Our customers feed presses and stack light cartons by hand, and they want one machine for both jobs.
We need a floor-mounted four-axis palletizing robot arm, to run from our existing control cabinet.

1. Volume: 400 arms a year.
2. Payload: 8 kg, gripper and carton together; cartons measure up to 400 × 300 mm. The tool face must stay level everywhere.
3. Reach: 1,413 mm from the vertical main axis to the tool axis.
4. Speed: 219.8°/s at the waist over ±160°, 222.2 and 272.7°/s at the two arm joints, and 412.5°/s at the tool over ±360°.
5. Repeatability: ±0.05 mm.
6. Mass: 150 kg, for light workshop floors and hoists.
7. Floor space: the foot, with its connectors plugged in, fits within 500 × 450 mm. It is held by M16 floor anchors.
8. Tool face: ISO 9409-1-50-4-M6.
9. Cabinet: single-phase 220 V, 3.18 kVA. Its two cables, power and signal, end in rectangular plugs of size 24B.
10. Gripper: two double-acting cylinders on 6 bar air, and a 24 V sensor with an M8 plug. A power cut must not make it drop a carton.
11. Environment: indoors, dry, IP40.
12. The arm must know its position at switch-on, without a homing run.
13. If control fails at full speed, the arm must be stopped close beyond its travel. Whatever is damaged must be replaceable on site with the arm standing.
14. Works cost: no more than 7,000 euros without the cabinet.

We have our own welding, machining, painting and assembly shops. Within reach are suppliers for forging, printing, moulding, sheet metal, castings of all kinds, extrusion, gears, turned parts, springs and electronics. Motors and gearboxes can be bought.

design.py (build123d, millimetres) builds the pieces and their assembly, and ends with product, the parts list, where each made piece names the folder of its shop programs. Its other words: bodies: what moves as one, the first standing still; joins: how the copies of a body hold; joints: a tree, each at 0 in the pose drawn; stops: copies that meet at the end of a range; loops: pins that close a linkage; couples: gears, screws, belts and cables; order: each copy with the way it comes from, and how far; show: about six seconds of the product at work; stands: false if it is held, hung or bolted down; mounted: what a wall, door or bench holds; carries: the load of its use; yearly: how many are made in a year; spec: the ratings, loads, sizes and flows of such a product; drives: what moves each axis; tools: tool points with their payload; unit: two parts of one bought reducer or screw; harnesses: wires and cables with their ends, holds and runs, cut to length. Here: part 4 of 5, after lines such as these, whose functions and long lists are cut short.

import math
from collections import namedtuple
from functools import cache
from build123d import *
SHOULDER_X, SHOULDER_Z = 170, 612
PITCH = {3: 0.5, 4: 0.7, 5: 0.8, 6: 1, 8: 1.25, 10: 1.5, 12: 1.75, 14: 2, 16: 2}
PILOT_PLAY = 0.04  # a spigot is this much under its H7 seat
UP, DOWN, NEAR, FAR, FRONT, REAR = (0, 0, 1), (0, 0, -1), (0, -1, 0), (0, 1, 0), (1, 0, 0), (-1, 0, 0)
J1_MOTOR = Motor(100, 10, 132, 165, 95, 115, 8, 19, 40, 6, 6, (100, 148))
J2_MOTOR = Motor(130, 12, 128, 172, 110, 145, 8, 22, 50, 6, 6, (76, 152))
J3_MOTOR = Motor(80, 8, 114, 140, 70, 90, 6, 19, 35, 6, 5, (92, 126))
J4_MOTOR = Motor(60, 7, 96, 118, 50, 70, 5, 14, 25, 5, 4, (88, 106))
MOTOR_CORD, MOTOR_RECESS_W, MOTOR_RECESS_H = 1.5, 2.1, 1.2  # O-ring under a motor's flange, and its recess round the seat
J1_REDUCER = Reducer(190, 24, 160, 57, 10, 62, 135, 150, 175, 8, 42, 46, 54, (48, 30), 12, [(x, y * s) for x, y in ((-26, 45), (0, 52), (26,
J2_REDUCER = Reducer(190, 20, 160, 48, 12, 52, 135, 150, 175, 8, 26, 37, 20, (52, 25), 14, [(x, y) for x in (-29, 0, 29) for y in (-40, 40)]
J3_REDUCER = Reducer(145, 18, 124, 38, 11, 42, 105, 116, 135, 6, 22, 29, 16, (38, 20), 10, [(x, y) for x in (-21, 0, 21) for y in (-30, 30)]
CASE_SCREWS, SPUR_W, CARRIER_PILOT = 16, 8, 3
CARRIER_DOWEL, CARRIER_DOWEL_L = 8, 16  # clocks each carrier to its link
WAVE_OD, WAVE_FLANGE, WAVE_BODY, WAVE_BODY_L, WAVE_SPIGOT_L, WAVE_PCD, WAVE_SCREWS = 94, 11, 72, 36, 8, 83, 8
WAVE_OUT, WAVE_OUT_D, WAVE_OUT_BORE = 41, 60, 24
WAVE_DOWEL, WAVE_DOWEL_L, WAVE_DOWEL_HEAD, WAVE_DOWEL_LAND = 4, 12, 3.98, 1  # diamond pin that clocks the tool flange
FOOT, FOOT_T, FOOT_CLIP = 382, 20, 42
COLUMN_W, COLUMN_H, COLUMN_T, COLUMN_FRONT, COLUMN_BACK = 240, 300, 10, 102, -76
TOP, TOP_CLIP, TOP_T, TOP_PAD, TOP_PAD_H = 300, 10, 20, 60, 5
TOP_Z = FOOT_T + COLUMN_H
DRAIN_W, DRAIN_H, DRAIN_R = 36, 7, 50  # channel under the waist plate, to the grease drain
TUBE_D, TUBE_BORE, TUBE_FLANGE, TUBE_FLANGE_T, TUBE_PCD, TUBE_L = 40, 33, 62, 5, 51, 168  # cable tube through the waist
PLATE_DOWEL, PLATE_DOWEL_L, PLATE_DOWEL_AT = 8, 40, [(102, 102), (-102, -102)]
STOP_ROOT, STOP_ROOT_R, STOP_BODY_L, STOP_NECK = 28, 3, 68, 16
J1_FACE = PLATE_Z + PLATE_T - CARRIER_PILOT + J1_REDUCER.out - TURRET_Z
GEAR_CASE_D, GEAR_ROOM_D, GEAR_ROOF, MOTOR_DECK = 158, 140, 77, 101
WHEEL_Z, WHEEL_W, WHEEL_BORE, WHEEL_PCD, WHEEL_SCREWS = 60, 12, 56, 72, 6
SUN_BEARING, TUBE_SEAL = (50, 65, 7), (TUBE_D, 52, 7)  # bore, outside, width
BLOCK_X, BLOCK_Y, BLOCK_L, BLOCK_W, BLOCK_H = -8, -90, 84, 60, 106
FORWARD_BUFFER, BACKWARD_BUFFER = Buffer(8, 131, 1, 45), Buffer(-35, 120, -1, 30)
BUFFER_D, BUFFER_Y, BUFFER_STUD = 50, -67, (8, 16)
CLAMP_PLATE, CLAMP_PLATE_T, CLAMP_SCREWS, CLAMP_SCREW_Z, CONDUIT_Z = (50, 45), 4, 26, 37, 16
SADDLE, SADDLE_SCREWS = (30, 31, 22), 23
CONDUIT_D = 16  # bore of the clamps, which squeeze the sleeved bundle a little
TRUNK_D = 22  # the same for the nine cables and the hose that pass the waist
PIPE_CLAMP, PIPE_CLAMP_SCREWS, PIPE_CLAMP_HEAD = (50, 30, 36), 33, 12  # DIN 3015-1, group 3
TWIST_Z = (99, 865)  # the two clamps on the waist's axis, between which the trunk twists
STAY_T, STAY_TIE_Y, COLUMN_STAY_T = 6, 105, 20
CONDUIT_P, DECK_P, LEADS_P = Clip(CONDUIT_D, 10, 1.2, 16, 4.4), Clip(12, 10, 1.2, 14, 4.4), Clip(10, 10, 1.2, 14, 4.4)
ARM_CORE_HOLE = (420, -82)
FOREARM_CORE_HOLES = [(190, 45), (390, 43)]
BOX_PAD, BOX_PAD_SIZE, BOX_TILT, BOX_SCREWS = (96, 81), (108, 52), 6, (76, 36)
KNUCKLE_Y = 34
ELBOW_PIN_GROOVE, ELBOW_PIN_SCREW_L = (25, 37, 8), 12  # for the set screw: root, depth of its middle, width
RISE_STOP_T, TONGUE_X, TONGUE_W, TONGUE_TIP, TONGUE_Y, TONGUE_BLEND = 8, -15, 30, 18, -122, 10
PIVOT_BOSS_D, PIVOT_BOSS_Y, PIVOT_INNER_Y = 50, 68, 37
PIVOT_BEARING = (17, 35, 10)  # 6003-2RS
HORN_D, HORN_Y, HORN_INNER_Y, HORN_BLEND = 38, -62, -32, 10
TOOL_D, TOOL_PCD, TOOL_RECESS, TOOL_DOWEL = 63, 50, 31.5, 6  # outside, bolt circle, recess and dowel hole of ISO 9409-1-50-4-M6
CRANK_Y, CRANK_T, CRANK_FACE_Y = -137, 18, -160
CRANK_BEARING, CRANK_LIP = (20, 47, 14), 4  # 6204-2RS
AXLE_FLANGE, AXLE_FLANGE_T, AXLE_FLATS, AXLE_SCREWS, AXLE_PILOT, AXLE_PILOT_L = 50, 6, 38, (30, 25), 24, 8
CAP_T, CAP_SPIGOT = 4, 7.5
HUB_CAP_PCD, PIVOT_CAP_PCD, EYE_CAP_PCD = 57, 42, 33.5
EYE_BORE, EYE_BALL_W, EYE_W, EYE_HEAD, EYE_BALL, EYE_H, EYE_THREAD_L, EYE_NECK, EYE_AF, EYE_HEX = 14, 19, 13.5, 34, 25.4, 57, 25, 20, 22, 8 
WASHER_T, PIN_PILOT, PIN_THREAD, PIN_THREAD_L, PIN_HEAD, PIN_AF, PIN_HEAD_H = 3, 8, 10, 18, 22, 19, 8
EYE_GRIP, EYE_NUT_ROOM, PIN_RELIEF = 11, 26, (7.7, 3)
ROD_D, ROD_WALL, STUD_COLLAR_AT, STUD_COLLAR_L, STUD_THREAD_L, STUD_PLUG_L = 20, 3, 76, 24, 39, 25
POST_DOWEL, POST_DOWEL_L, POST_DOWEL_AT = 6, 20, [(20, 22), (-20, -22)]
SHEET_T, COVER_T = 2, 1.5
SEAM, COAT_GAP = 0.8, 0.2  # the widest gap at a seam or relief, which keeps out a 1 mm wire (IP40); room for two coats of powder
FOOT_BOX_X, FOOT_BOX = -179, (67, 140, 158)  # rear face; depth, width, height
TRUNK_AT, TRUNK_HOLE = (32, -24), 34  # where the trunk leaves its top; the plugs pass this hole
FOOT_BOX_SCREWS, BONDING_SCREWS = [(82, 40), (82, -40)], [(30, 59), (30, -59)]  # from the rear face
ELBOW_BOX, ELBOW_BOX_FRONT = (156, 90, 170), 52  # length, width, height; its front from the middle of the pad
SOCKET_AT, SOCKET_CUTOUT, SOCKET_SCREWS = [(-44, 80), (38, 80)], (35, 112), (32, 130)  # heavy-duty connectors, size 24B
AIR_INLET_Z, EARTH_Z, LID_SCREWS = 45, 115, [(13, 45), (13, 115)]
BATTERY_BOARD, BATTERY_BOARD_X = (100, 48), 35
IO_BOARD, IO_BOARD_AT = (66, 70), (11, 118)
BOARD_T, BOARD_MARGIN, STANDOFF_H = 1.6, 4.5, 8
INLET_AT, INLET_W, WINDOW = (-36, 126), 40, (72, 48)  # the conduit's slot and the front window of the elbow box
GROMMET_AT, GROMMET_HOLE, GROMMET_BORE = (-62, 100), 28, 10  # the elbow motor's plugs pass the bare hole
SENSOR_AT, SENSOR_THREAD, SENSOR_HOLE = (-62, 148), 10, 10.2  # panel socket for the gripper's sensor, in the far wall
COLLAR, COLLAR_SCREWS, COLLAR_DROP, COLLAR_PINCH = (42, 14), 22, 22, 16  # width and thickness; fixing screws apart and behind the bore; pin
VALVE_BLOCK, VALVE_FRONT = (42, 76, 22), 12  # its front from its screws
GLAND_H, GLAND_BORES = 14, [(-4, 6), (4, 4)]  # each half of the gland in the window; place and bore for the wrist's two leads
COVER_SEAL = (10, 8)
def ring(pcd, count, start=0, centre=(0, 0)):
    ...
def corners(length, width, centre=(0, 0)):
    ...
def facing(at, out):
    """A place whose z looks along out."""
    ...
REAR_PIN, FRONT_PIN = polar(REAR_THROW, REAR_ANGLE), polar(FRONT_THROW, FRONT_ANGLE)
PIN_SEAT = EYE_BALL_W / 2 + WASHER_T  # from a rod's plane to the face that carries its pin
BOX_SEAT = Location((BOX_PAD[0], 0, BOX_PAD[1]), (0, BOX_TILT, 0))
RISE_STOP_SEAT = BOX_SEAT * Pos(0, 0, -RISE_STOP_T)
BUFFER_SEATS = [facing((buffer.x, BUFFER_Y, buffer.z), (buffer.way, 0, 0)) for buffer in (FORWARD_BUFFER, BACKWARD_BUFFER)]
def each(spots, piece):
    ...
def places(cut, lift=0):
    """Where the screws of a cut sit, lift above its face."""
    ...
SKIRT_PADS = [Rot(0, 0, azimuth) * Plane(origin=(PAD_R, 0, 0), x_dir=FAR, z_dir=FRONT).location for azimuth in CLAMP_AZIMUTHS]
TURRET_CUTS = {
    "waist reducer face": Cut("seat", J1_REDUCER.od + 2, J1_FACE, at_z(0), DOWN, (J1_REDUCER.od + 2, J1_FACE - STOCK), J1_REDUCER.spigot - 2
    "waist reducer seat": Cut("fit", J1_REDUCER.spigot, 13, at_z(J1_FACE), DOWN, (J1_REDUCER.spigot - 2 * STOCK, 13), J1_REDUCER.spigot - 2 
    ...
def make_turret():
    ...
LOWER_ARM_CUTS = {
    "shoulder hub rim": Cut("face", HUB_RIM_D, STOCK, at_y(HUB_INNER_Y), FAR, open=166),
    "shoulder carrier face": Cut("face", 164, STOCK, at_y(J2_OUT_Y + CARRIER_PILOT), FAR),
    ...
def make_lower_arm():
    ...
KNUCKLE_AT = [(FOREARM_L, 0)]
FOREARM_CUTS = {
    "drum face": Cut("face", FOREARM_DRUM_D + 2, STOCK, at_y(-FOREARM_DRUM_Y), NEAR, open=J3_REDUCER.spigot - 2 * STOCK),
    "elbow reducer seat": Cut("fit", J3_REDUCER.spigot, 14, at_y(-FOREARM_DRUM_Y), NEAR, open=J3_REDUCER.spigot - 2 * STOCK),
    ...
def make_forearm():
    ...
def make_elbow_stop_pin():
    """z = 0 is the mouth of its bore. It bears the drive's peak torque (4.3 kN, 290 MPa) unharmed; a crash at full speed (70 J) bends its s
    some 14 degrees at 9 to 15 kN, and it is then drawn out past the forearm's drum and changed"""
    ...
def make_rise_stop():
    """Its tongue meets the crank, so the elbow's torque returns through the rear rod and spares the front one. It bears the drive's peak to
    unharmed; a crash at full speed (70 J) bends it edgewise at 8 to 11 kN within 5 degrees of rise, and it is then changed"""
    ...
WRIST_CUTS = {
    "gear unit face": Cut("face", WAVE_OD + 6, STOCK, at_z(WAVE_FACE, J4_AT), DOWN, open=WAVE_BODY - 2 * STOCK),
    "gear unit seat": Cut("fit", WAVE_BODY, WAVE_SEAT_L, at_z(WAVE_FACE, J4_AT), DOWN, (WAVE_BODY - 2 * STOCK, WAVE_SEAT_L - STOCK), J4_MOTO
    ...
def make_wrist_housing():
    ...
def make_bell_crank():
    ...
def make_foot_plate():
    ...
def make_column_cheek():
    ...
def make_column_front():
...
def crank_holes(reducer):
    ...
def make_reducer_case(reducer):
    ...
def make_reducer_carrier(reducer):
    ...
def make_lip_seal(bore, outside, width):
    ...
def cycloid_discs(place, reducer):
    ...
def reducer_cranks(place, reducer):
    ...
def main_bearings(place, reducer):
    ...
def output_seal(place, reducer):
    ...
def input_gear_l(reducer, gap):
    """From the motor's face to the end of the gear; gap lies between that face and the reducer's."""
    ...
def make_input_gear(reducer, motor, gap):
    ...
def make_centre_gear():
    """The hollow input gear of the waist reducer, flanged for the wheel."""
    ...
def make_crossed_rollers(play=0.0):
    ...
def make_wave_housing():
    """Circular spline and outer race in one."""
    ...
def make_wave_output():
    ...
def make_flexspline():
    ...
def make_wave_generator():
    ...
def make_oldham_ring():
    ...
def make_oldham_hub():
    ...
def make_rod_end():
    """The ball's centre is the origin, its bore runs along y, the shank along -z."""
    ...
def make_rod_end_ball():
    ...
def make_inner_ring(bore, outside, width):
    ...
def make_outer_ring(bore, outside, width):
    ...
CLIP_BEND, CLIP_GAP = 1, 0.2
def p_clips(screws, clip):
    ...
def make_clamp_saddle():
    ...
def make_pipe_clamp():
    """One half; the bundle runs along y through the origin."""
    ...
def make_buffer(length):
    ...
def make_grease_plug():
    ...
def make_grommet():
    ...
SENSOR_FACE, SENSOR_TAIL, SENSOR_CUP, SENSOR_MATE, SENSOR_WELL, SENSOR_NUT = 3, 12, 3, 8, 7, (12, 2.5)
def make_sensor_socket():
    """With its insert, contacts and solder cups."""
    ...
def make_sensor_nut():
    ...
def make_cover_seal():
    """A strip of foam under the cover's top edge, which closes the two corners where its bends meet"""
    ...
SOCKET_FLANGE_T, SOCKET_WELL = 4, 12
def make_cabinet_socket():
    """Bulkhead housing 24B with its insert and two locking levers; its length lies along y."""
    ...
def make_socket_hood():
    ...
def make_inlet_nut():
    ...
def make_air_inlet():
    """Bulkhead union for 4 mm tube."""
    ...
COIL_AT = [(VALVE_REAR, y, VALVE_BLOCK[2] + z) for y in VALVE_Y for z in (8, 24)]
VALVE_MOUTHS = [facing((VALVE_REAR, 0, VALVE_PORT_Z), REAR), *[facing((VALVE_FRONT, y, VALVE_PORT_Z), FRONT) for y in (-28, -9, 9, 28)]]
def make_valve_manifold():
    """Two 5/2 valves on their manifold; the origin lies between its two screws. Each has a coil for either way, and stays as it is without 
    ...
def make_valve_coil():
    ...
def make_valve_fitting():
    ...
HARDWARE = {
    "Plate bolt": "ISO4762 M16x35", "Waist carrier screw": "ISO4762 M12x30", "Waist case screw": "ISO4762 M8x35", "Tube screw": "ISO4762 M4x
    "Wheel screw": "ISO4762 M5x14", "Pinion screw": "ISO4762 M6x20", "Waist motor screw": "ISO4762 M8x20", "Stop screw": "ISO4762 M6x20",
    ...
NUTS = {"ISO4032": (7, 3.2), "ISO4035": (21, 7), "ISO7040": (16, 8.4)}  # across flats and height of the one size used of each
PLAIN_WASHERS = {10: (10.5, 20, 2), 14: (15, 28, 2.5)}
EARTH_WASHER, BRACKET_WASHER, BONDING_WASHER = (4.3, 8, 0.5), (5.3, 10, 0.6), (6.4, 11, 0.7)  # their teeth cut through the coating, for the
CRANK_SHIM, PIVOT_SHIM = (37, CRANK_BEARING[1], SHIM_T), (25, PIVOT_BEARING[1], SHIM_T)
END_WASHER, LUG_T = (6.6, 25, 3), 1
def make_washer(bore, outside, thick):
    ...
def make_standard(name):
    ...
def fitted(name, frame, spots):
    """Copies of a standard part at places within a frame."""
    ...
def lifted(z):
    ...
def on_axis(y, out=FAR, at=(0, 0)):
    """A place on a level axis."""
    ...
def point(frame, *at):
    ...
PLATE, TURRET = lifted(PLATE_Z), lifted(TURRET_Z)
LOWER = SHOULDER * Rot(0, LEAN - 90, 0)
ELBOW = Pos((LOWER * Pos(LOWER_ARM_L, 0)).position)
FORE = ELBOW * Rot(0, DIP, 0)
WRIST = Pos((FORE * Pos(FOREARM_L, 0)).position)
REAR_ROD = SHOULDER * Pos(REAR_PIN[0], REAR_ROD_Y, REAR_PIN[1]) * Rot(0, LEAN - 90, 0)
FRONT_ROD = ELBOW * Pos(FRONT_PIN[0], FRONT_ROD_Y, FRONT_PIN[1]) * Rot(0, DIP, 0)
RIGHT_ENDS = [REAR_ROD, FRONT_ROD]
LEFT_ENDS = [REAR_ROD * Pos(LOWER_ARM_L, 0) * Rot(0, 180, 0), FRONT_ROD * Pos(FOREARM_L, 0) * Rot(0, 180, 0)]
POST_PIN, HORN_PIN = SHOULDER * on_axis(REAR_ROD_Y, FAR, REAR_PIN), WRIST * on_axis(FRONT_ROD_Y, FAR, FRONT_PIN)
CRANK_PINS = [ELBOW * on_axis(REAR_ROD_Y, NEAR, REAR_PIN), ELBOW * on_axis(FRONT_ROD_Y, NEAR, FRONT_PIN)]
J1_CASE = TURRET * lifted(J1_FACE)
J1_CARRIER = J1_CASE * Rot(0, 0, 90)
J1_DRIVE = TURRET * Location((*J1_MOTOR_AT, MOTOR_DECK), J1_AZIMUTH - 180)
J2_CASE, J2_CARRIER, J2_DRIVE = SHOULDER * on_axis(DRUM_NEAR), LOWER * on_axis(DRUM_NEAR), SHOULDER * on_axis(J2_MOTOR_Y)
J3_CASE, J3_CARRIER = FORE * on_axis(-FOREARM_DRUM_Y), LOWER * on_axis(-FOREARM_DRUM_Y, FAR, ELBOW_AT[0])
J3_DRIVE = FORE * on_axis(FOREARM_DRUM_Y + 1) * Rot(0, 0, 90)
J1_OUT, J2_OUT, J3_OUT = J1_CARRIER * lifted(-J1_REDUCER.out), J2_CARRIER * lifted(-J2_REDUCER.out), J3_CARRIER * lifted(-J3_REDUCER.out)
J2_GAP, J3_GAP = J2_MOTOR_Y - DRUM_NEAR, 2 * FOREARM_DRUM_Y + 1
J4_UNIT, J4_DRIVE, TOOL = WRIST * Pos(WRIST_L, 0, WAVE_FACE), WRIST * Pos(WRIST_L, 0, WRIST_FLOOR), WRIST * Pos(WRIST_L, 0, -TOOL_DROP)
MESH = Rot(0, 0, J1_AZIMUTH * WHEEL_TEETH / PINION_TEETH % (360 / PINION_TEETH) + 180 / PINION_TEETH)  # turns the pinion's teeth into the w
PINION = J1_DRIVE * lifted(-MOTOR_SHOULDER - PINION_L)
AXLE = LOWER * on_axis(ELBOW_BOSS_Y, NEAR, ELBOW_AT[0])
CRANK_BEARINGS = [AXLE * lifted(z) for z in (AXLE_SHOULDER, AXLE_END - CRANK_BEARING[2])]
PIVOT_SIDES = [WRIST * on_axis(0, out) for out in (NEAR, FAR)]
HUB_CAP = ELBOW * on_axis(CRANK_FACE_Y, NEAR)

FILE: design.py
EYE_CAPS = [ELBOW * on_axis(CRANK_FACE_Y, NEAR, pin) for pin in (REAR_PIN, FRONT_PIN)]
CORE_CAPS = [link * on_axis(y, FAR, (x, 0)) for link, holes in ((LOWER, [ARM_CORE_HOLE]), (FORE, FOREARM_CORE_HOLES)) for x, y in holes]
GREASE_PLUGS = [PLATE * facing((0, -DRAIN_R, DRAIN_H), DOWN),
                *[frame * places(cuts[name])[0] for frame, cuts in ((TURRET, TURRET_CUTS), (LOWER, LOWER_ARM_CUTS), (FORE, FOREARM_CUTS)) for name in cuts if "grease" in name]]
ANGLED_PLUGS = [drive * socket * Rot(0, 0, turn) for drive, motor, turn in ((J3_DRIVE, J3_MOTOR, 90), (J4_DRIVE, J4_MOTOR, 0)) for socket in motor_sockets(motor)]
POWER_PLUGS, ENCODER_PLUGS = zip(*[[drive * socket for socket in motor_sockets(motor)] for drive, motor in ((J1_DRIVE, J1_MOTOR), (J2_DRIVE, J2_MOTOR))])
STOP_PIN = PLATE * Pos(*STOP_AT[0])
ELBOW_STOP_PIN = LOWER * places(LOWER_ARM_CUTS["elbow stop pin"])[0]
BUFFERS = [LOWER * seat for seat in BUFFER_SEATS]

FOOT_BOX_AT, ELBOW_BOX_AT = Pos(FOOT_BOX_X, 0, FOOT_T), FORE * BOX_SEAT
SOCKETS = [FOOT_BOX_AT * Plane(origin=(0, *at), x_dir=NEAR, z_dir=REAR).location for at in SOCKET_AT]
AIR_INLET = FOOT_BOX_AT * facing((0, 0, AIR_INLET_Z), REAR)
EARTH, EARTH_LUG = FOOT_BOX_AT * facing((0, 0, EARTH_Z), FRONT), SHEET_T + EARTH_WASHER[2] + NUTS["ISO4032"][1]  # the lug lies between two nuts
BOARDS = [FOOT_BOX_AT * Location((BATTERY_BOARD_X, 0, STANDOFF_H), 90), ELBOW_BOX_AT * on_axis(ELBOW_BOX[1] / 2 - STANDOFF_H, NEAR, IO_BOARD_AT)]
BOARD_POSTS = [board * Pos(*at) for board, size in zip(BOARDS, (BATTERY_BOARD, IO_BOARD)) for at in board_holes(size)]
COLLARS = [FOOT_BOX_AT * Location((*TRUNK_AT, FOOT_BOX[2]), 180), ELBOW_BOX_AT * on_axis(FLANGE_Y + COLLAR[1], NEAR, INLET_AT)]
OVER = Rot(0, 180, 0)  # lays one half of a clamp on the other
JAWS = [[place, place * lifted(COLLAR[1]) * OVER] for place in COLLARS]
COLLAR_BOLTS = [place * Pos(*at, top) for place, top in zip(COLLARS, (COLLAR[1], COLLAR[1] + SHEET_T)) for at in COLLAR_AT]
PINCH_BOLTS = [place * facing((-COLLAR[0] / 2, COLLAR_PINCH, COLLAR[1] / 2), REAR) for place in COLLARS]
BOX_FLOOR = RISE_STOP_T + SHEET_T  # above the forearm's pad
SENSOR_SOCKET = ELBOW_BOX_AT * on_axis(ELBOW_BOX[1] / 2, FAR, SENSOR_AT)
VALVES = ELBOW_BOX_AT * Pos(BOX_SCREWS[0] / 2, 0, SHEET_T)
VALVE_FITTINGS = [VALVES * mouth for mouth in VALVE_MOUTHS]
GLAND = VALVES * lifted(VALVE_BLOCK[2] + GLAND_H)
PIPE_CLAMPS = [facing((0, 0, TWIST_Z[1]), NEAR), Rot(0, 0, -90) * facing((0, 0, TWIST_Z[0]), NEAR)]
DECK_CLIP = TURRET * places(TURRET_CUTS["lead clip screw"])[0] * Rot(0, 0, -90)
ARM_CLIPS = [LOWER * spot * Rot(0, 0, -90) for spot in places(LOWER_ARM_CUTS["clip screws"])]
LEAD_CLIPS = [frame * spot * Rot(0, 0, turn) for frame, cut, turn in ((FORE, FOREARM_CUTS["lead clip screws"], -90), (WRIST, WRIST_CUTS["lead clip screw"], -110)) for spot in places(cut)]
CLINCH_NUTS = [box * spot * Rot(180, 0, 0) for box, cuts in ((FOOT_BOX_AT, CHASSIS_CUTS), (ELBOW_BOX_AT, BRACKET_CUTS)) for cut in cuts.values() for spot in places(cut, -SHEET_T)]


def spots(z, points):
    return [Pos(x, y, z) for x, y in points]


def screws_of(name, frames, z, points=((0, 0),)):
    return [screw for frame in frames for screw in fitted(name, frame, spots(z, points))]


if __name__ == "__main__":
    assembly = Compound(children=[
        Location() * make_foot_plate(),  # Foot plate-1
        *each([on_axis(y, NEAR, (0, FOOT_T)) for y in (COLUMN_T - COLUMN_W / 2, COLUMN_W / 2)], make_column_cheek()),  # Column cheek
        Plane(origin=(COLUMN_FRONT - COLUMN_T, 0, FOOT_T), x_dir=FAR, z_dir=FRONT).location * make_column_front(),  # Column front-1
        lifted(TOP_Z) * make_column_top(),  # Column top-1
        *each([Location((0, 0, TOP_Z + TOP_T), 90 * k) for k in range(4)], make_column_pad()),  # Column pad
        PLATE * make_waist_plate(),  # Waist plate-1
        *fitted("Plate bolt", PLATE, places(PLATE_CUTS["plate bolts"])),  # Plate bolt
        *fitted("Plate dowel", Location(), spots(TOP_Z, PLATE_DOWEL_AT)),  # Plate dowel
        STOP_PIN * make_stop_pin(),  # Stop pin-1
        *fitted("Stop screw", STOP_PIN, places(STOP_CUTS["screws"])),  # Stop screw
        ELBOW_STOP_PIN * make_elbow_stop_pin(),  # Elbow stop pin-1
        *fitted("Stop set screw", LOWER, places(LOWER_ARM_CUTS["stop set screw"], ELBOW_PIN_SCREW_L - LOWER_ARM_CUTS["stop set screw"].depth)),  # Stop set screw
        *each([STOP_PIN * lifted(STOP_BODY_L), ELBOW_STOP_PIN], make_stop_sleeve()),  # Stop sleeve
        BUFFERS[0] * make_buffer(FORWARD_BUFFER.length),  # Shoulder buffer-1
        BUFFERS[1] * make_buffer(BACKWARD_BUFFER.length),  # Short shoulder buffer-1
        FORE * RISE_STOP_SEAT * make_rise_stop(),  # Rise stop-1
        *fitted("Rise stop dowel", FORE, places(FOREARM_CUTS["rise stop dowels"], -FOREARM_CUTS["rise stop dowels"].depth)),  # Rise stop dowel
        *screws_of("Carrier dowel", [out * Pos(*reducer.dowel_at) for out, reducer in ((J1_OUT, J1_REDUCER), (J2_OUT, J2_REDUCER), (J3_OUT, J3_REDUCER))], -CARRIER_DOWEL_L / 2),  # Carrier dowel
        PLATE * make_cable_tube(),  # Cable tube-1
        *fitted("Tube screw", PLATE, places(TUBE_CUTS["screws"])),  # Tube screw
        *screws_of("Tube O-ring", [PLATE], TUBE_GROOVE[1] + TUBE_GROOVE[2] / 2),  # Tube O-ring

        TURRET * make_turret(),  # Turret-1
        J1_CASE * make_reducer_case(J1_REDUCER),  # Waist reducer case-1
        J1_CARRIER * make_reducer_carrier(J1_REDUCER),  # Waist reducer carrier-1
        *cycloid_discs(J1_CARRIER, J1_REDUCER),  # Waist cycloid disc
        *reducer_cranks(J1_CARRIER, J1_REDUCER),  # Waist reducer crank
        *main_bearings(J1_CASE, J1_REDUCER),  # Waist main bearing
        output_seal(J1_CASE, J1_REDUCER),  # Waist output seal-1
        J1_CASE * make_centre_gear(),  # Waist input gear-1
        J1_CASE * lifted(J1_REDUCER.rear + 2 - SUN_BEARING[2]) * sleeve(*SUN_BEARING[:2], 0, SUN_BEARING[2]),  # Waist input bearing-1
        TURRET * lifted(GEAR_ROOF) * make_inner_ring(*SUN_BEARING),  # Centre bearing inner-1
        TURRET * lifted(GEAR_ROOF) * make_outer_ring(*SUN_BEARING),  # Centre bearing outer-1
        TURRET * facing((0, 0, MOTOR_DECK - 1), DOWN) * make_lip_seal(TUBE_D - PILOT_PLAY, *TUBE_SEAL[1:]),  # Tube seal-1
        TURRET * lifted(WHEEL_Z) * make_waist_wheel(),  # Waist wheel-1
        *fitted("Wheel screw", TURRET * lifted(WHEEL_Z), places(WHEEL_CUTS["screws"])),  # Wheel screw
        *fitted("Waist case screw", TURRET, places(TURRET_CUTS["waist case screws"], J1_REDUCER.flange)),  # Waist case screw
        *fitted("Waist carrier screw", PLATE, places(PLATE_CUTS["carrier screw heads"], -PLATE_CUTS["carrier screw heads"].depth)),  # Waist carrier screw
        J1_DRIVE * make_motor_housing(J1_MOTOR),  # Waist motor housing-1
        J1_DRIVE * make_motor_stator(J1_MOTOR),  # Waist motor stator-1
        J1_DRIVE * MESH * make_motor_rotor(J1_MOTOR),  # Waist motor rotor-1
        J1_DRIVE * MESH * make_motor_key(J1_MOTOR),  # Waist motor key-1
        J1_DRIVE * make_motor_brake(J1_MOTOR),  # Waist motor brake-1
        J1_DRIVE * make_motor_encoder(J1_MOTOR),  # Waist motor encoder-1
        *motor_bearings(J1_DRIVE, J1_MOTOR),  # Waist motor bearing
        PINION * MESH * make_waist_pinion(),  # Waist pinion-1
        *each([PINION * lifted(-END_WASHER[2]), AXLE * lifted(AXLE_END)], make_washer(*END_WASHER)),  # End washer
        *fitted("Pinion screw", PINION, [facing((0, 0, -END_WASHER[2]), DOWN)]),  # Pinion screw
        *fitted("Waist motor screw", TURRET, places(TURRET_CUTS["waist motor screws"], J1_MOTOR.flange)),  # Waist motor screw

        J2_CASE * make_reducer_case(J2_REDUCER),  # Shoulder reducer case-1
        J2_CARRIER * make_reducer_carrier(J2_REDUCER),  # Shoulder reducer carrier-1
        *cycloid_discs(J2_CARRIER, J2_REDUCER),  # Shoulder cycloid disc
        *reducer_cranks(J2_CARRIER, J2_REDUCER),  # Shoulder reducer crank
        *main_bearings(J2_CASE, J2_REDUCER),  # Shoulder main bearing
        output_seal(J2_CASE, J2_REDUCER),  # Shoulder output seal-1
        J2_DRIVE * make_input_gear(J2_REDUCER, J2_MOTOR, J2_GAP),  # Shoulder input gear-1
        *fitted("Shoulder gear screw", J2_DRIVE, [facing((0, 0, -input_gear_l(J2_REDUCER, J2_GAP)), DOWN)]),  # Shoulder gear screw
        *fitted("Shoulder case screw", TURRET, places(TURRET_CUTS["shoulder case screws"], J2_REDUCER.flange)),  # Shoulder case screw
        J2_DRIVE * make_motor_housing(J2_MOTOR),  # Shoulder motor housing-1
        J2_DRIVE * make_motor_stator(J2_MOTOR),  # Shoulder motor stator-1
        J2_DRIVE * make_motor_rotor(J2_MOTOR),  # Shoulder motor rotor-1
        J2_DRIVE * make_motor_key(J2_MOTOR),  # Shoulder motor key-1
        J2_DRIVE * make_motor_brake(J2_MOTOR),  # Shoulder motor brake-1
        J2_DRIVE * make_motor_encoder(J2_MOTOR),  # Shoulder motor encoder-1
        *motor_bearings(J2_DRIVE, J2_MOTOR),  # Shoulder motor bearing
        *fitted("Shoulder motor screw", TURRET, places(TURRET_CUTS["shoulder motor screws"], J2_MOTOR.flange)),  # Shoulder motor screw
        LOWER * make_lower_arm(),  # Lower arm-1
        *fitted("Shoulder hub washer", LOWER, places(LOWER_ARM_CUTS["shoulder screws"])),  # Shoulder hub washer
        *fitted("Shoulder hub screw", LOWER, places(LOWER_ARM_CUTS["shoulder screws"], PLAIN_WASHERS[14][2])),  # Shoulder hub screw

        FORE * make_forearm(),  # Forearm-1
        J3_CASE * make_reducer_case(J3_REDUCER),  # Elbow reducer case-1
        J3_CARRIER * make_reducer_carrier(J3_REDUCER),  # Elbow reducer carrier-1
        *cycloid_discs(J3_CARRIER, J3_REDUCER),  # Elbow cycloid disc
        *reducer_cranks(J3_CARRIER, J3_REDUCER),  # Elbow reducer crank
        *main_bearings(J3_CASE, J3_REDUCER),  # Elbow main bearing
        output_seal(J3_CASE, J3_REDUCER),  # Elbow output seal-1
        J3_DRIVE * make_input_gear(J3_REDUCER, J3_MOTOR, J3_GAP),  # Elbow input gear-1
        *fitted("Elbow gear screw", J3_DRIVE, [facing((0, 0, -input_gear_l(J3_REDUCER, J3_GAP)), DOWN)]),  # Elbow gear screw
        *fitted("Elbow case screw", FORE, places(FOREARM_CUTS["elbow case screws"], J3_REDUCER.flange)),  # Elbow case screw
        J3_DRIVE * make_motor_housing(J3_MOTOR),  # Elbow motor housing-1
        J3_DRIVE * make_motor_stator(J3_MOTOR),  # Elbow motor stator-1
        J3_DRIVE * make_motor_rotor(J3_MOTOR),  # Elbow motor rotor-1
        J3_DRIVE * make_motor_key(J3_MOTOR),  # Elbow motor key-1
        J3_DRIVE * make_motor_brake(J3_MOTOR),  # Elbow motor brake-1
        J3_DRIVE * make_motor_encoder(J3_MOTOR),  # Elbow motor encoder-1
        *motor_bearings(J3_DRIVE, J3_MOTOR),  # Elbow motor bearing
        *fitted("Elbow motor screw", FORE, places(FOREARM_CUTS["elbow motor screws"], J3_MOTOR.flange)),  # Elbow motor screw
        *fitted("Elbow hub washer", LOWER, places(LOWER_ARM_CUTS["elbow screws"])),  # Elbow hub washer
        *fitted("Elbow hub screw", LOWER, places(LOWER_ARM_CUTS["elbow screws"], PLAIN_WASHERS[10][2])),  # Elbow hub screw

        WRIST * make_wrist_housing(),  # Wrist housing-1
        PIVOT_SIDES[0] * make_wrist_shaft(),  # Wrist shaft-1
        *screws_of("Shaft set screw", [FORE], SHAFT_GROOVE[0] / 2 + 16, KNUCKLE_AT),  # Shaft set screw
        *each([pivot * lifted(KNUCKLE_Y) for pivot in PIVOT_SIDES], make_wrist_spacer()),  # Wrist spacer
        *each([pivot * lifted(PIVOT_BEARING_Y) for pivot in PIVOT_SIDES], make_inner_ring(*PIVOT_BEARING)),  # Pivot bearing inner
        *each([pivot * lifted(PIVOT_BEARING_Y) for pivot in PIVOT_SIDES], make_outer_ring(*PIVOT_BEARING)),  # Pivot bearing outer
        *each([pivot * lifted(SHAFT_HALF) for pivot in PIVOT_SIDES], make_washer(*PIVOT_SHIM)),  # Pivot shim
        *each([pivot * lifted(PIVOT_BOSS_Y) for pivot in PIVOT_SIDES], make_pivot_cap()),  # Pivot cap
        *screws_of("Pivot cap screw", PIVOT_SIDES, PIVOT_BOSS_Y + CAP_T, ring(PIVOT_CAP_PCD, 4)),  # Pivot cap screw
        J4_UNIT * make_wave_housing(),  # Circular spline-1
        J4_UNIT * make_crossed_rollers(),  # Crossed rollers-1
        J4_UNIT * make_wave_output(),  # Wave output ring-1
        J4_UNIT * make_flexspline(),  # Flexspline-1
        J4_UNIT * make_wave_generator(),  # Wave generator-1
        J4_UNIT * make_oldham_ring(),  # Oldham ring-1
        J4_UNIT * make_oldham_hub(),  # Oldham hub-1
        *fitted("Wave generator screw", J4_UNIT, [facing((0, 0, 0), DOWN)]),  # Wave generator screw
        *fitted("Wave unit screw", WRIST, places(WRIST_CUTS["gear unit screws"], WAVE_FLANGE)),  # Wave unit screw
        J4_DRIVE * make_motor_housing(J4_MOTOR),  # Flange motor housing-1
        J4_DRIVE * make_motor_stator(J4_MOTOR),  # Flange motor stator-1
        J4_DRIVE * make_motor_rotor(J4_MOTOR),  # Flange motor rotor-1
        J4_DRIVE * make_motor_key(J4_MOTOR),  # Flange motor key-1
        J4_DRIVE * make_motor_brake(J4_MOTOR),  # Flange motor brake-1
        J4_DRIVE * make_motor_encoder(J4_MOTOR),  # Flange motor encoder-1
        *motor_bearings(J4_DRIVE, J4_MOTOR),  # Flange motor bearing
        *fitted("Flange motor screw", WRIST, places(WRIST_CUTS["motor screws"], J4_MOTOR.flange)),  # Flange motor screw
        TOOL * make_tool_flange(),  # Tool flange-1
        *fitted("Tool flange screw", TOOL, places(TOOL_CUTS["screws"])),  # Tool flange screw
        TOOL * Pos(*WAVE_DOWEL_AT[0], TOOL_T) * make_flange_dowel(),  # Flange dowel-1

        *screws_of("Large case O-ring", [J1_CASE, J2_CASE], 4 + O_GROOVE_W / 2),  # Large case O-ring
        *screws_of("Small case O-ring", [J3_CASE], 4 + O_GROOVE_W / 2),  # Small case O-ring
        *screws_of("Waist bore O-ring", [J1_OUT], O_GROOVE_H / 2),  # Waist bore O-ring
        *screws_of("Shoulder bore O-ring", [J2_OUT], O_GROOVE_H / 2),  # Shoulder bore O-ring
        *screws_of("Elbow bore O-ring", [J3_OUT], O_GROOVE_H / 2),  # Elbow bore O-ring
        *screws_of("Large crank O-ring", [J1_OUT], O_GROOVE_H / 2, crank_holes(J1_REDUCER)),  # Large crank O-ring
        *screws_of("Large crank O-ring", [J2_OUT], O_GROOVE_H / 2, crank_holes(J2_REDUCER)),  # Large crank O-ring
        *screws_of("Small crank O-ring", [J3_OUT], O_GROOVE_H / 2, crank_holes(J3_REDUCER)),  # Small crank O-ring
        *screws_of("Wave unit O-ring", [J4_UNIT], 3 + O_GROOVE_W / 2),  # Wave unit O-ring
        *screws_of("Waist motor O-ring", [J1_DRIVE], -MOTOR_RECESS_H / 2),  # Waist motor O-ring
        *screws_of("Shoulder motor O-ring", [J2_DRIVE], -MOTOR_RECESS_H / 2),  # Shoulder motor O-ring
        *screws_of("Elbow motor O-ring", [J3_DRIVE], -MOTOR_RECESS_H / 2),  # Elbow motor O-ring
        *screws_of("Flange motor O-ring", [J4_DRIVE], -MOTOR_RECESS_H / 2),  # Flange motor O-ring
        *each(GREASE_PLUGS, make_grease_plug()),  # Grease plug

        TURRET * Pos(BLOCK_X, BLOCK_Y, BLOCK_H) * make_post_foot(),  # Post foot-1
        TURRET * facing(POST_AT, NEAR) * make_rod_post(),  # Rod post-1
        *fitted("Post screw", TURRET * Pos(BLOCK_X, BLOCK_Y, BLOCK_H), places(POST_FOOT_CUTS["screws"])),  # Post screw
        *fitted("Post dowel", TURRET, places(TURRET_CUTS["post dowels"], -POST_DOWEL_L / 2)),  # Post dowel
        AXLE * make_stub_axle(),  # Stub axle-1
        *screws_of("Axle screw", [AXLE], AXLE_FLANGE_T, corners(*AXLE_SCREWS)),  # Axle screw
        *screws_of("Axle end screw", [AXLE], AXLE_END + END_WASHER[2]),  # Axle end screw
        *each(CRANK_BEARINGS, make_inner_ring(*CRANK_BEARING)),  # Crank bearing inner
        *each(CRANK_BEARINGS, make_outer_ring(*CRANK_BEARING)),  # Crank bearing outer
        CRANK_BEARINGS[0] * lifted(CRANK_BEARING[2]) * make_crank_spacer(),  # Crank spacer-1
        ELBOW * make_bell_crank(),  # Bell crank-1
        AXLE * lifted(AXLE_END) * make_washer(*CRANK_SHIM),  # Crank shim-1
        HUB_CAP * make_crank_cap(),  # Crank cap-1
        *each(EYE_CAPS, make_eye_cap()),  # Eye cap
        *screws_of("Crank cap screw", [HUB_CAP], CAP_T, ring(HUB_CAP_PCD, 4)),  # Crank cap screw
        *screws_of("Crank cap screw", EYE_CAPS, CAP_T, ring(EYE_CAP_PCD, 4)),  # Crank cap screw
        *each(CORE_CAPS, make_eye_cap()),  # Eye cap
        *screws_of("Core cap screw", CORE_CAPS, CAP_T, ring(EYE_CAP_PCD, 4)),  # Core cap screw
        REAR_ROD * Pos(ROD_TUBE_AT, 0) * Rot(0, 90, 0) * make_rear_rod_tube(),  # Rear rod tube-1
        FRONT_ROD * Pos(ROD_TUBE_AT, 0) * Rot(0, 90, 0) * make_front_rod_tube(),  # Front rod tube-1
        *each([end * Pos(STUD_COLLAR_AT, 0) * Rot(0, -90, 0) for end in RIGHT_ENDS], make_rod_stud()),  # Right rod stud
        *each([end * Pos(STUD_COLLAR_AT, 0) * Rot(0, -90, 0) for end in LEFT_ENDS], make_rod_stud()),  # Left rod stud
        *each([end * Pos(EYE_H, 0) * Rot(0, 90, 0) for end in RIGHT_ENDS], make_standard("ISO4035 M14")),  # Right lock nut
        *each([end * Pos(EYE_H, 0) * Rot(0, 90, 0) for end in LEFT_ENDS], make_standard("ISO4035 M14")),  # Left lock nut
        *each([end * Rot(0, -90, 0) for end in RIGHT_ENDS], make_rod_end()),  # Right rod end
        *each([end * Rot(0, -90, 0) for end in LEFT_ENDS], make_rod_end()),  # Left rod end
        *each(RIGHT_ENDS, make_rod_end_ball()),  # Right rod end ball
        *each(LEFT_ENDS, make_rod_end_ball()),  # Left rod end ball
        *each([pin * lifted(-EYE_BALL_W / 2) for pin in (POST_PIN, *CRANK_PINS)], make_rod_pin()),  # Rod pin
        *each([pin * lifted(EYE_BALL_W / 2) for pin in (POST_PIN, *CRANK_PINS)], make_ball_spacer()),  # Ball spacer
        *screws_of("Pin washer", CRANK_PINS, PIN_SEAT + EYE_GRIP),  # Pin washer
        *screws_of("Pin nut", CRANK_PINS, PIN_SEAT + EYE_GRIP + PLAIN_WASHERS[10][2]),  # Pin nut
        HORN_PIN * lifted(-EYE_BALL_W / 2) * make_horn_pin(),  # Horn pin-1
        WRIST * on_axis(HORN_Y, NEAR, FRONT_PIN) * make_horn_spacer(),  # Horn spacer-1

        FOOT_BOX_AT * make_foot_box(),  # Foot box-1
        FOOT_BOX_AT * make_foot_box_lid(),  # Foot box lid-1
        *screws_of("Foot box screw", [FOOT_BOX_AT], SHEET_T + COVER_T, FOOT_BOX_SCREWS),  # Foot box screw
        *each([FOOT_BOX_AT * spot for spot in spots(SHEET_T, BONDING_SCREWS)], make_washer(*BONDING_WASHER)),  # Bonding washer
        *screws_of("Bonding screw", [FOOT_BOX_AT], SHEET_T + BONDING_WASHER[2], BONDING_SCREWS),  # Bonding screw
        *screws_of("Clinch nut", CLINCH_NUTS, 0),  # Clinch nut
        *fitted("Lid screw", FOOT_BOX_AT, places(CHASSIS_CUTS["lid screws"], COVER_T)),  # Lid screw
        SOCKETS[0] * make_cabinet_socket(),  # Cabinet socket-1
        SOCKETS[0] * make_socket_hood(),  # Socket hood-1
        SOCKETS[1] * make_cabinet_socket(),  # Power socket-1
        SOCKETS[1] * make_socket_hood(),  # Power hood-1
        *fitted("Socket screw", FOOT_BOX_AT, places(CHASSIS_CUTS["socket screws"], SOCKET_FLANGE_T)),  # Socket screw
        *screws_of("Earth stud", [EARTH], 0),  # Earth stud
        EARTH * lifted(SHEET_T) * make_washer(*EARTH_WASHER),  # Earth lock washer-1
        *fitted("Earth nut", EARTH, [lifted(SHEET_T + EARTH_WASHER[2]), lifted(EARTH_LUG + LUG_T)]),  # Earth nut
        AIR_INLET * make_air_inlet(),  # Air inlet-1
        AIR_INLET * lifted(-SHEET_T - 4) * make_inlet_nut(),  # Inlet nut-1
        ELBOW_BOX_AT * make_elbow_bracket(),  # Elbow bracket-1
        COLLARS[1] * lifted(COLLAR[1]) * make_conduit_stay(),  # Conduit stay-1

        ELBOW_BOX_AT * make_elbow_cover(),  # Elbow cover-1
        ELBOW_BOX_AT * Pos(ELBOW_BOX_REAR + COVER_T, COVER_T - ELBOW_BOX[1] / 2, ELBOW_BOX[2] - COVER_T) * make_cover_seal(),  # Cover seal-1
        *each([FORE * spot for spot in places(FOREARM_CUTS["box screws"], BOX_FLOOR)], make_washer(*BRACKET_WASHER)),  # Bracket washer
        *fitted("Bracket screw", FORE, places(FOREARM_CUTS["box screws"], BOX_FLOOR + BRACKET_WASHER[2])),  # Bracket screw
        *fitted("Cover screw", ELBOW_BOX_AT, places(BRACKET_CUTS["cover screws"], COVER_T + COAT_GAP) + places(BRACKET_CUTS["rear cover screws"], COVER_T)),  # Cover screw
        ELBOW_BOX_AT * on_axis(ELBOW_BOX[1] / 2, NEAR, GROMMET_AT) * make_grommet(),  # Grommet-1
        SENSOR_SOCKET * make_sensor_socket(),  # Sensor socket-1
        SENSOR_SOCKET * lifted(-SHEET_T - SENSOR_NUT[1]) * make_sensor_nut(),  # Sensor socket nut-1
        VALVES * make_valve_manifold(),  # Valve manifold-1
        *each([VALVES * Pos(*at) for at in COIL_AT], make_valve_coil()),  # Valve coil
        *each([GLAND, GLAND * OVER], make_lead_gland()),  # Lead gland
        *each(VALVE_FITTINGS, make_valve_fitting()),  # Valve fitting
        *fitted("Valve screw", FORE, places(FOREARM_CUTS["valve screws"], BOX_FLOOR + VALVE_BLOCK[2] + 2 * GLAND_H)),  # Valve screw
        BOARDS[0] * make_battery_board(),  # Battery board-1
        BOARDS[1] * make_io_board(),  # IO board-1
        *screws_of("Standoff", BOARD_POSTS, -STANDOFF_H),  # Standoff
        *screws_of("Board screw", BOARD_POSTS, BOARD_T),  # Board screw

        *each(JAWS[0], make_trunk_collar()),  # Trunk collar
        *each(JAWS[1], make_conduit_collar()),  # Conduit collar
        *screws_of("Collar screw", COLLAR_BOLTS, 0),  # Collar screw
        *screws_of("Collar nut", COLLAR_BOLTS, -COLLAR[1] - SHEET_T - NUTS["ISO4032"][1]),  # Collar nut
        *screws_of("Pinch screw", PINCH_BOLTS, 0),  # Pinch screw
        *screws_of("Pinch nut", PINCH_BOLTS, -COLLAR[0] - NUTS["ISO4032"][1]),  # Pinch nut
        lifted(TWIST_Z[0] - COLUMN_STAY_T / 2) * make_column_stay(),  # Column stay-1
        lifted(SHOULDER_Z) * make_turret_stay(),  # Turret stay-1
        *fitted("Stay screw", TURRET, places(TURRET_CUTS["stay screws"], STAY_T)),  # Stay screw
        *each([half for place in PIPE_CLAMPS for half in (place * OVER, place)], make_pipe_clamp()),  # Pipe clamp
        *screws_of("Pipe clamp screw", PIPE_CLAMPS, PIPE_CLAMP_HEAD, PIPE_CLAMP_AT),  # Pipe clamp screw
        *p_clips([DECK_CLIP], DECK_P),  # Deck clip
        *screws_of("Deck clip screw", [DECK_CLIP], 2 * DECK_P.band + CLIP_GAP),  # Deck clip screw
        *p_clips(ARM_CLIPS, CONDUIT_P),  # Conduit clip
        *screws_of("Conduit clip screw", ARM_CLIPS, 2 * CONDUIT_P.band + CLIP_GAP),  # Conduit clip screw
        *p_clips(LEAD_CLIPS, LEADS_P),  # Lead clip
        *screws_of("Lead clip screw", LEAD_CLIPS, 2 * LEADS_P.band + CLIP_GAP),  # Lead clip screw
        *each([TURRET * pad for pad in SKIRT_PADS], make_clamp_plate()),  # Clamp plate
        *each([TURRET * pad * Pos(0, CONDUIT_Z, CLAMP_PLATE_T) for pad in SKIRT_PADS], make_clamp_saddle()),  # Clamp saddle
        *fitted("Clamp screw", TURRET, [spot for name, cut in TURRET_CUTS.items() if "clamp screws" in name for spot in places(cut, CLAMP_PLATE_T)]),  # Clamp screw
        *screws_of("Saddle screw", [TURRET * pad for pad in SKIRT_PADS], CLAMP_PLATE_T + SADDLE[2], SADDLE_AT),  # Saddle screw
        *each(ANGLED_PLUGS, make_angled_plug()),  # Motor plug
        *each(POWER_PLUGS, make_straight_plug(*POWER_PLUG)),  # Power plug
        *each(ENCODER_PLUGS, make_straight_plug(*ENCODER_PLUG)),  # Encoder plug
    ])


# ================================================================ pieces
def made(material, finish, folder=None, **more):
    return {"folder": folder, "material": material, "finish": finish, **more}


def bought(name, material, finish, grams, **more):
    return {"bought": name, "material": material, "finish": finish, "grams": grams, **more}


def thread(d, start, end, male=False, pitch=None, hand="right"):
    return {"male": male, "d": d, "pitch": pitch or PITCH[d], "hand": hand, "from": list(start), "to": list(end)}


def tapped(d, points, z0, z1):
    return [thread(d, (*at, z0), (*at, z1)) for at in points]


def motor_pieces(joint, motor, name, grams):
    shares = {"housing": ("aluminium", "#1b1b1d paint", 0.35), "stator": ("steel", "copper", 0.28), "rotor": ("steel", "bright steel", 0.18), "brake": ("steel", "zinc steel", 0.13),
              "encoder": ("aluminium", "green plastic", 0.02), "bearing": ("bearing steel", "bright steel", 0.019)}
    parts = {f"{joint} motor {part}": bought(name, material, finish, round(share * grams)) for part, (material, finish, share) in shares.items()}
    parts[f"{joint} motor key"] = bought(name, "steel", "bright steel", round(0.0075 * motor.key ** 2 * key_place(motor)[1]))
    parts[f"{joint} motor rotor"]["threads"] = tapped(motor.end_screw, [(0, 0)], -motor.shaft_l, 18 - motor.shaft_l)
    return parts


def reducer_pieces(joint, reducer, name, finish, grams):
    shares = {"reducer case": 0.27, "reducer carrier": 0.37, "cycloid disc": 0.085, "reducer crank": 0.04, "main bearing": 0.03, "input gear": 0.045}
    parts = {f"{joint} {part}": bought(name, "alloy steel", "bright steel", round(share * grams)) for part, share in shares.items()}
    parts[f"{joint} reducer case"]["finish"] = finish
    parts[f"{joint} reducer carrier"]["threads"] = tapped(reducer.out_screw, reducer.out_at, -reducer.out, CARRIER_THREAD_L - reducer.out)
    parts[f"{joint} output seal"] = bought(name, "rubber NBR", "black rubber", round(0.005 * grams))
    return parts


RED, BLACK = "#e3101e paint", "#26262a paint"
STEEL, SHEET, SHAFTING, ALLOY = "mild steel S235", "steel DC01", "steel C45", "aluminium 6061-T6"
CAST_ALLOY = "aluminium A356"
WAIST_REDUCER = "hollow-shaft cycloidal reducer, 190 mm flange, 27 to 1, 400 N m, with main bearings"
WAVE_UNIT = "strain wave reducer unit, size 20, 50 to 1, 25 N m, with Oldham coupling and crossed roller bearing"
CABINET_CONNECTOR = "heavy-duty connector 24B, 46 crimp contacts, 16 A, 500 V, with hood"
POWER_CONNECTOR = ("modular heavy-duty connector 24B with hood and crimp contacts: 8 of 40 A (1.5 to 6 mm2) for the waist and shoulder motors, "
                   "8 of 16 A (0.5 to 4 mm2) for the elbow and flange motors, 400 V, and 12 of 10 A (0.14 to 2.5 mm2) for brakes and screens")
SENSOR_CONNECTOR = "circular connector M8 A, 3 pins, panel, front mount, 60 V, 3 A"
CENTRE_BEARING = "thin section ball bearing 6810 C3, 50 x 65 x 7"
SEALED_6204 = "deep groove ball bearing 6204-2RS, {} x {} x {}, greased for life".format(*CRANK_BEARING)
SEALED_6003 = "deep groove ball bearing 6003-2RS, {} x {} x {}, greased for life".format(*PIVOT_BEARING)
VALVE_ISLAND = "two bistable double-solenoid pneumatic valves 5/2 on a manifold, 24 V DC 1 W, fittings for 4 mm tube"
ROD_END = {hand: f"female rod end M14, {hand}-hand, bore 14, 24 kN" for hand in ("right", "left")}

PIECES = {
    **{name: made(STEEL, BLACK) for name in ("Foot plate", "Column cheek", "Column front", "Column top", "Column pad", "Waist plate", "Post foot", "Rod post", "Rear rod tube", "Front rod tube", "Clamp plate")},
    **{name: made(SHEET, BLACK) for name in ("Foot box", "Foot box lid", "Elbow bracket", "Conduit stay", "Elbow cover")},
    **{name: made(CAST_ALLOY, RED) for name in ("Lower arm", "Forearm", "Wrist housing")},
    "Turret": made("ductile iron", RED),
    "Bell crank": made(CAST_ALLOY, BLACK),
    **{name: made(SHAFTING, "bright steel") for name in ("Cable tube", "Wrist shaft")},
    **{name: made(SHAFTING, "zinc steel") for name in ("Stub axle", "Crank spacer", "Wrist spacer", "Ball spacer", "Horn spacer")},
    **{name: made(SHAFTING, "zinc steel", threads=[thread(PIN_THREAD, (0, 0, pin_outside(spacer)[-1][1] - PIN_THREAD_L), (0, 0, pin_outside(spacer)[-1][1]), True)])
       for name, spacer in (("Rod pin", WASHER_T), ("Horn pin", HORN_SPACER_L))},
    **{f"{hand.title()} rod stud": made("structural steel S355", BLACK, threads=[thread(EYE_BORE, (0, 0, 0), (0, 0, STUD_THREAD_L), True, hand=hand)]) for hand in ROD_END},
    **{name: made("case-hardening steel 16MnCr5", "grey steel") for name in ("Waist wheel", "Waist pinion")},
    "Tool flange": made(SHAFTING, "chrome"), "Stop pin": made("structural steel S355", "blackened steel"),
    "Crank cap": made(ALLOY, BLACK), "Eye cap": made(ALLOY, BLACK), "Pivot cap": made(ALLOY, "aluminium"),
    "Stop sleeve": made("TPU", "black rubber"),
    **{name: made("PA12", "black plastic") for name in ("Trunk collar", "Conduit collar")},
    **{name: made("FR4", "green plastic") for name in ("Battery board", "IO board")},
    "Column stay": made(STEEL, BLACK), "Turret stay": made(STEEL, BLACK), "Lead gland": made(ALLOY, "aluminium"),
    "Elbow stop pin": made("structural steel S355", "blackened steel"), "Rise stop": made("structural steel S355", RED),

    **motor_pieces("Waist", J1_MOTOR, "AC servo motor, 100 frame, 220 V 1.5 kW, 4.8 N m at 3000 rpm, 24 V brake, 17-bit absolute encoder, oil-tight shaft", 5600),
    **motor_pieces("Shoulder", J2_MOTOR, "AC servo motor, 130 frame, 220 V 1.5 kW, 5 N m at 3000 rpm, 24 V brake, 17-bit absolute encoder, oil-tight shaft", 8200),
    **motor_pieces("Elbow", J3_MOTOR, "AC servo motor, 80 frame, 220 V 750 W, 2.4 N m, 5000 rpm, 24 V brake, 17-bit absolute encoder, oil-tight shaft", 3000),
    **motor_pieces("Flange", J4_MOTOR, "AC servo motor, 60 frame, 220 V 400 W, 1.27 N m, 5000 rpm, 24 V brake, 17-bit absolute encoder, oil-tight shaft", 1500),
    **reducer_pieces("Waist", J1_REDUCER, WAIST_REDUCER, "chrome", 9800),
    **reducer_pieces("Shoulder", J2_REDUCER, "cycloidal reducer, frame 40E, 81 to 1, 412 N m, with main bearings", "blackened steel", 9300),
    **reducer_pieces("Elbow", J3_REDUCER, "cycloidal reducer, frame 20E, 81 to 1, 167 N m, with main bearings", "blackened steel", 4700),
    "Waist input gear": bought(WAIST_REDUCER, "alloy steel", "bright steel", 560, threads=tapped(5, ring(WHEEL_PCD, WHEEL_SCREWS), WHEEL_Z - J1_FACE, WHEEL_Z - J1_FACE - 8)),
    "Waist input bearing": bought(WAIST_REDUCER, "bearing steel", "bright steel", 52),
    "Circular spline": bought(WAVE_UNIT, "alloy steel", "chrome", 640),
    "Crossed rollers": bought(WAVE_UNIT, "bearing steel", "bright steel", 20),
    "Wave output ring": bought(WAVE_UNIT, "bearing steel", "chrome", 280, threads=tapped(4, ring(TOOL_PCD, 8, 22.5), -WAVE_OUT, 9 - WAVE_OUT)),
    "Flexspline": bought(WAVE_UNIT, "alloy steel", "bright steel", 56),
    "Wave generator": bought(WAVE_UNIT, "bearing steel", "bright steel", 85),
    "Oldham ring": bought(WAVE_UNIT, "alloy steel", "bright steel", 15), "Oldham hub": bought(WAVE_UNIT, "alloy steel", "bright steel", 60),
    "Centre bearing inner": bought(CENTRE_BEARING, "bearing steel", "bright steel", 20),
    "Centre bearing outer": bought(CENTRE_BEARING, "bearing steel", "bright steel", 32),
    "Crank bearing inner": bought(SEALED_6204, "bearing steel", "bright steel", 28), "Crank bearing outer": bought(SEALED_6204, "bearing steel", "bright steel", 80),
    "Pivot bearing inner": bought(SEALED_6003, "bearing steel", "bright steel", 12), "Pivot bearing outer": bought(SEALED_6003, "bearing steel", "bright steel", 28),
    "Tube seal": bought("rotary shaft seal 40 x 52 x 7, type A, nbr", "rubber NBR", "black rubber", 11),
    **{f"{hand.title()} rod end": bought(name, "zinc steel", "chrome", 122, threads=[thread(EYE_BORE, (0, 0, -EYE_H), (0, 0, EYE_THREAD_L - EYE_H), hand=hand)]) for hand, name in ROD_END.items()},
    **{f"{hand.title()} rod end ball": bought(name, "bearing steel", "chrome", 38) for hand, name in ROD_END.items()},
    "Left lock nut": bought("thin nut M14, left-hand", "steel", "zinc steel", 12, threads=[thread(EYE_BORE, (0, 0, 0), (0, 0, NUTS["ISO4035"][1]), hand="left")]),
    **{name: bought("toothed lock washer DIN6797 M{:.0f}, {} x {} x {}".format(size[0], *size), "spring steel", "zinc steel", 0.2)
       for name, size in (("Earth lock washer", EARTH_WASHER), ("Bracket washer", BRACKET_WASHER), ("Bonding washer", BONDING_WASHER))},
    **{name: bought("shim ring {} x {} x {}, steel, DIN 988".format(*size), "steel", "bright steel", 2) for name, size in (("Crank shim", CRANK_SHIM), ("Pivot shim", PIVOT_SHIM))},
    **{name: bought("stop buffer {} x {}, polyurethane 90 Shore A on a steel plate with stud M{} x {}".format(BUFFER_D, buffer.length, *BUFFER_STUD), "TPU", "black rubber", grams,
                    threads=[thread(BUFFER_STUD[0], (0, 0, 0), (0, 0, -BUFFER_STUD[1]), True)])
       for name, buffer, grams in (("Shoulder buffer", FORWARD_BUFFER, 135), ("Short shoulder buffer", BACKWARD_BUFFER, 100))},
    "Sensor socket": bought(SENSOR_CONNECTOR, "brass, nickel plated", "nickel", 6, threads=[thread(SENSOR_THREAD, (0, 0, -SENSOR_TAIL), (0, 0, 0), True, 0.75),
                                                                                          thread(SENSOR_MATE, (0, 0, SENSOR_FACE - SENSOR_WELL), (0, 0, SENSOR_FACE), pitch=1)]),
    "Sensor socket nut": bought("panel nut M10x0.75", "brass, nickel plated", "nickel", 1, threads=[thread(SENSOR_THREAD, (0, 0, 0), (0, 0, SENSOR_NUT[1]), pitch=0.75)]),
    "End washer": bought("shaft end washer 6.6 x 25 x 3", "steel", "zinc steel", 11),
    "Flange dowel": bought(f"diamond locating pin, straight, hardened, {WAVE_DOWEL} x {WAVE_DOWEL_L}, shank p6, head {WAVE_DOWEL_HEAD}", "alloy steel", "bright steel", 1),
    "Grease plug": bought("screw plug DIN908 M10x1 with sealing ring", "steel", RED, 7, threads=[thread(10, (0, 0, 0), (0, 0, -8), True, 1)]),
    "Cabinet socket": bought(CABINET_CONNECTOR, "aluminium", BLACK, 290), "Socket hood": bought(CABINET_CONNECTOR, "aluminium", BLACK, 210),
    "Power socket": bought(POWER_CONNECTOR, "aluminium", BLACK, 360), "Power hood": bought(POWER_CONNECTOR, "aluminium", BLACK, 210),
    "Air inlet": bought("push-in bulkhead union M12x1 for 4 mm tube", "brass", "nickel", 20, threads=[thread(12, (0, 0, 0), (0, 0, -14), True, 1)]),
    "Inlet nut": bought("panel nut M12x1", "brass", "nickel", 3, threads=[thread(12, (0, 0, 0), (0, 0, 4), pitch=1)]),
    "Valve manifold": bought(VALVE_ISLAND, "aluminium", "aluminium", 150, threads=[thread(5, point(mouth), point(mouth, 0, 0, -6)) for mouth in VALVE_MOUTHS]),
    "Valve coil": bought(VALVE_ISLAND, "pa6 over copper", "black plastic", 30),
    "Valve fitting": bought(VALVE_ISLAND, "brass", "nickel", 5, threads=[thread(5, (0, 0, 0), (0, 0, -4), True)]),
    "Grommet": bought(f"slit rubber grommet for a {GROMMET_HOLE} mm hole, {GROMMET_HOLE} x {GROMMET_BORE}, 2 mm panel", "rubber", "black rubber", 5),
    "Cover seal": bought("self-adhesive EPDM foam strip {} x {}".format(*COVER_SEAL), "foam", "black rubber", 2),
    "Pipe clamp": bought(f"half of a pipe clamp DIN 3015-1, group 3, for {TRUNK_D} mm", "PP", "black plastic", 12),
    **{name: bought(f"nylon P-clip {clip.d} mm, {clip.width} wide, M{clip.hole:.0f}, black", "PA6", "black plastic", clip.d / 10)
       for name, clip in (("Conduit clip", CONDUIT_P), ("Deck clip", DECK_P), ("Lead clip", LEADS_P))},
    "Clamp saddle": bought(f"saddle clamp for {CONDUIT_D} mm tube, two holes, black", "PA6", "black plastic", 11),
    "Motor plug": bought("swivelling angled servo plug, 7 contacts, metal shell with screen clamp, keyed, 14 A, 630 V", "zinc", "blackened steel", 30),
    "Power plug": bought("circular servo plug M23, 8 contacts, metal shell with screen clamp, keyed, 28 A, 630 V", "zinc", "blackened steel", 85),
    "Encoder plug": bought("circular servo plug M17, 7 contacts, metal shell with screen clamp, keyed", "zinc", "blackened steel", 40),
    **{name: {"bought": standard} for name, standard in HARDWARE.items()},
}
for name in ("Plate bolt", "Waist case screw", "Shoulder case screw", "Shoulder motor screw", "Waist motor screw", "Elbow hub screw", "Post screw", "Crank cap screw", "Pivot cap screw",
             "Shoulder hub washer", "Elbow hub washer", "Saddle screw", "Pipe clamp screw", "Axle screw", "Deck clip screw", "Conduit clip screw", "Lead clip screw", "Collar screw", "Pinch screw", "Pinch nut", "Socket screw", "Foot box screw"):
    PIECES[name]["finish"] = "blackened steel"
for name, piece in PIECES.items():
    if "folder" in piece:
        piece["folder"] = name.lower().replace(" ", "_")


# ================================================================ copies, bodies and order of assembly
def copies(name, last, first=1):
    return [f"{name}-{k}" for k in range(first, last + 1)]


def ones(*names):
    return [f"{name}-1" for name in names]


def motor_fixed(joint):
    return [f"{joint} motor {part}-1" for part in ("housing", "stator", "brake", "encoder")] + copies(f"{joint} motor bearing", 2)


def motor_turning(joint):
    return ones(f"{joint} motor rotor", f"{joint} motor key")


def reducer_case(joint):
    return ones(f"{joint} reducer case", f"{joint} output seal") + copies(f"{joint} main bearing", 2)


def reducer_carrier(joint):
    return ones(f"{joint} reducer carrier") + copies(f"{joint} cycloid disc", 2) + copies(f"{joint} reducer crank", 2)


def rod_parts(k, tube):
    return [tube] + [f"{hand} {part}-{k}" for hand in ("Right", "Left") for part in ("rod stud", "lock nut", "rod end")]


BUFFER_COPIES = ones("Shoulder buffer", "Short shoulder buffer")
BODIES = {
    "pedestal": ones("Foot plate"),
    "turret": [*ones("Turret", "Centre bearing outer", "Tube seal", "Post foot", "Rod post", "Rod pin", "Ball spacer", "Right rod end ball", "Turret stay", "Deck clip", "Deck clip screw",
                     "Waist motor O-ring", "Shoulder motor O-ring"),
               *[name for part in ("Power plug", "Encoder plug", "Post dowel", "Stay screw", "Pipe clamp", "Pipe clamp screw") for name in copies(part, 2)],
               *reducer_case("Waist"), *reducer_case("Shoulder"), *motor_fixed("Waist"), *motor_fixed("Shoulder"), *copies("Large case O-ring", 2), *copies("Grease plug", 3, 2),
               *copies("Waist case screw", CASE_SCREWS), *copies("Shoulder case screw", CASE_SCREWS), *copies("Waist motor screw", 4), *copies("Shoulder motor screw", 4), *copies("Post screw", 4),
               *copies("Clamp plate", 3), *copies("Clamp saddle", 3), *copies("Clamp screw", 6), *copies("Saddle screw", 6)],
    "waist wheel": [*ones("Waist wheel", "Waist input gear", "Centre bearing inner"), *copies("Wheel screw", WHEEL_SCREWS)],
    "waist rotor": [*motor_turning("Waist"), *ones("Waist pinion", "End washer", "Pinion screw")],
    "shoulder rotor": [*motor_turning("Shoulder"), *ones("Shoulder input gear", "Shoulder gear screw")],
    "lower arm": [*ones("Lower arm", "Stub axle", "Axle end screw", "Crank spacer", "Shoulder bore O-ring", "Elbow bore O-ring"), "End washer-2", "Eye cap-3", "Stop sleeve-2",
                  *ones("Elbow stop pin", "Stop set screw"), *BUFFER_COPIES, *copies("Axle screw", 4), *copies("Carrier dowel", 3, 2),
                  *reducer_carrier("Shoulder"), *reducer_carrier("Elbow"), *copies("Crank bearing inner", 2), *copies("Grease plug", 5, 4), *copies("Core cap screw", 4),
                  *[name for part in ("Shoulder hub screw", "Shoulder hub washer", "Elbow hub screw", "Elbow hub washer") for name in copies(part, 6)],
                  *copies("Large crank O-ring", 4, 3), *copies("Small crank O-ring", 2), *copies("Conduit clip", 2), *copies("Conduit clip screw", 2)],
    "forearm": [*ones("Forearm", "Wrist shaft", "Shaft set screw", "Small case O-ring", "Elbow motor O-ring", "Elbow bracket", "Conduit stay", "Elbow cover", "Grommet", "Valve manifold", "IO board", "Cover seal"),
                *ones("Rise stop", "Sensor socket", "Sensor socket nut"), *copies("Rise stop dowel", 2),
                "Grease plug-6", "Pinch screw-2", "Pinch nut-2", *reducer_case("Elbow"), *motor_fixed("Elbow"), *copies("Elbow case screw", CASE_SCREWS), *copies("Elbow motor screw", 4),
                *[name for part in ("Wrist spacer", "Pivot bearing inner", "Bracket screw", "Bracket washer", "Valve screw", "Lead gland", "Conduit collar", "Lead clip", "Lead clip screw") for name in copies(part, 2)],
                *copies("Eye cap", 5, 4), *copies("Core cap screw", 12, 5), *copies("Cover screw", 4), *copies("Valve fitting", 5), *copies("Standoff", 8, 5), *copies("Board screw", 8, 5),
                *copies("Collar screw", 4, 3), *copies("Collar nut", 4, 3), *copies("Clinch nut", 14, 11), *copies("Valve coil", 4), *copies("Motor plug", 2)],
    "elbow rotor": [*motor_turning("Elbow"), *ones("Elbow input gear", "Elbow gear screw")],
    "wrist": [*ones("Wrist housing", "Circular spline", "Crossed rollers", "Wave unit O-ring", "Flange motor O-ring", "Horn pin", "Horn spacer"), "Left rod end ball-2", "Lead clip-3", "Lead clip screw-3", *motor_fixed("Flange"),
              *copies("Pivot bearing outer", 2), *copies("Pivot shim", 2), *copies("Pivot cap", 2), *copies("Pivot cap screw", 8), *copies("Wave unit screw", WAVE_SCREWS), *copies("Flange motor screw", 4), *copies("Motor plug", 4, 3)],
    "flange rotor": [*motor_turning("Flange"), *ones("Wave generator", "Oldham ring", "Oldham hub", "Wave generator screw")],
    "flange": [*ones("Tool flange", "Flange dowel", "Wave output ring", "Flexspline"), *copies("Tool flange screw", 8)],
    "crank": [*ones("Bell crank", "Crank shim", "Crank cap", "Left rod end ball"), "Right rod end ball-2", *copies("Crank cap screw", 12), *copies("Rod pin", 3, 2), *copies("Ball spacer", 3, 2),
              *[name for part in ("Crank bearing outer", "Eye cap", "Pin washer", "Pin nut") for name in copies(part, 2)]],
    "rear rod": rod_parts(1, "Rear rod tube-1"),
    "front rod": rod_parts(2, "Front rod tube-1"),
}
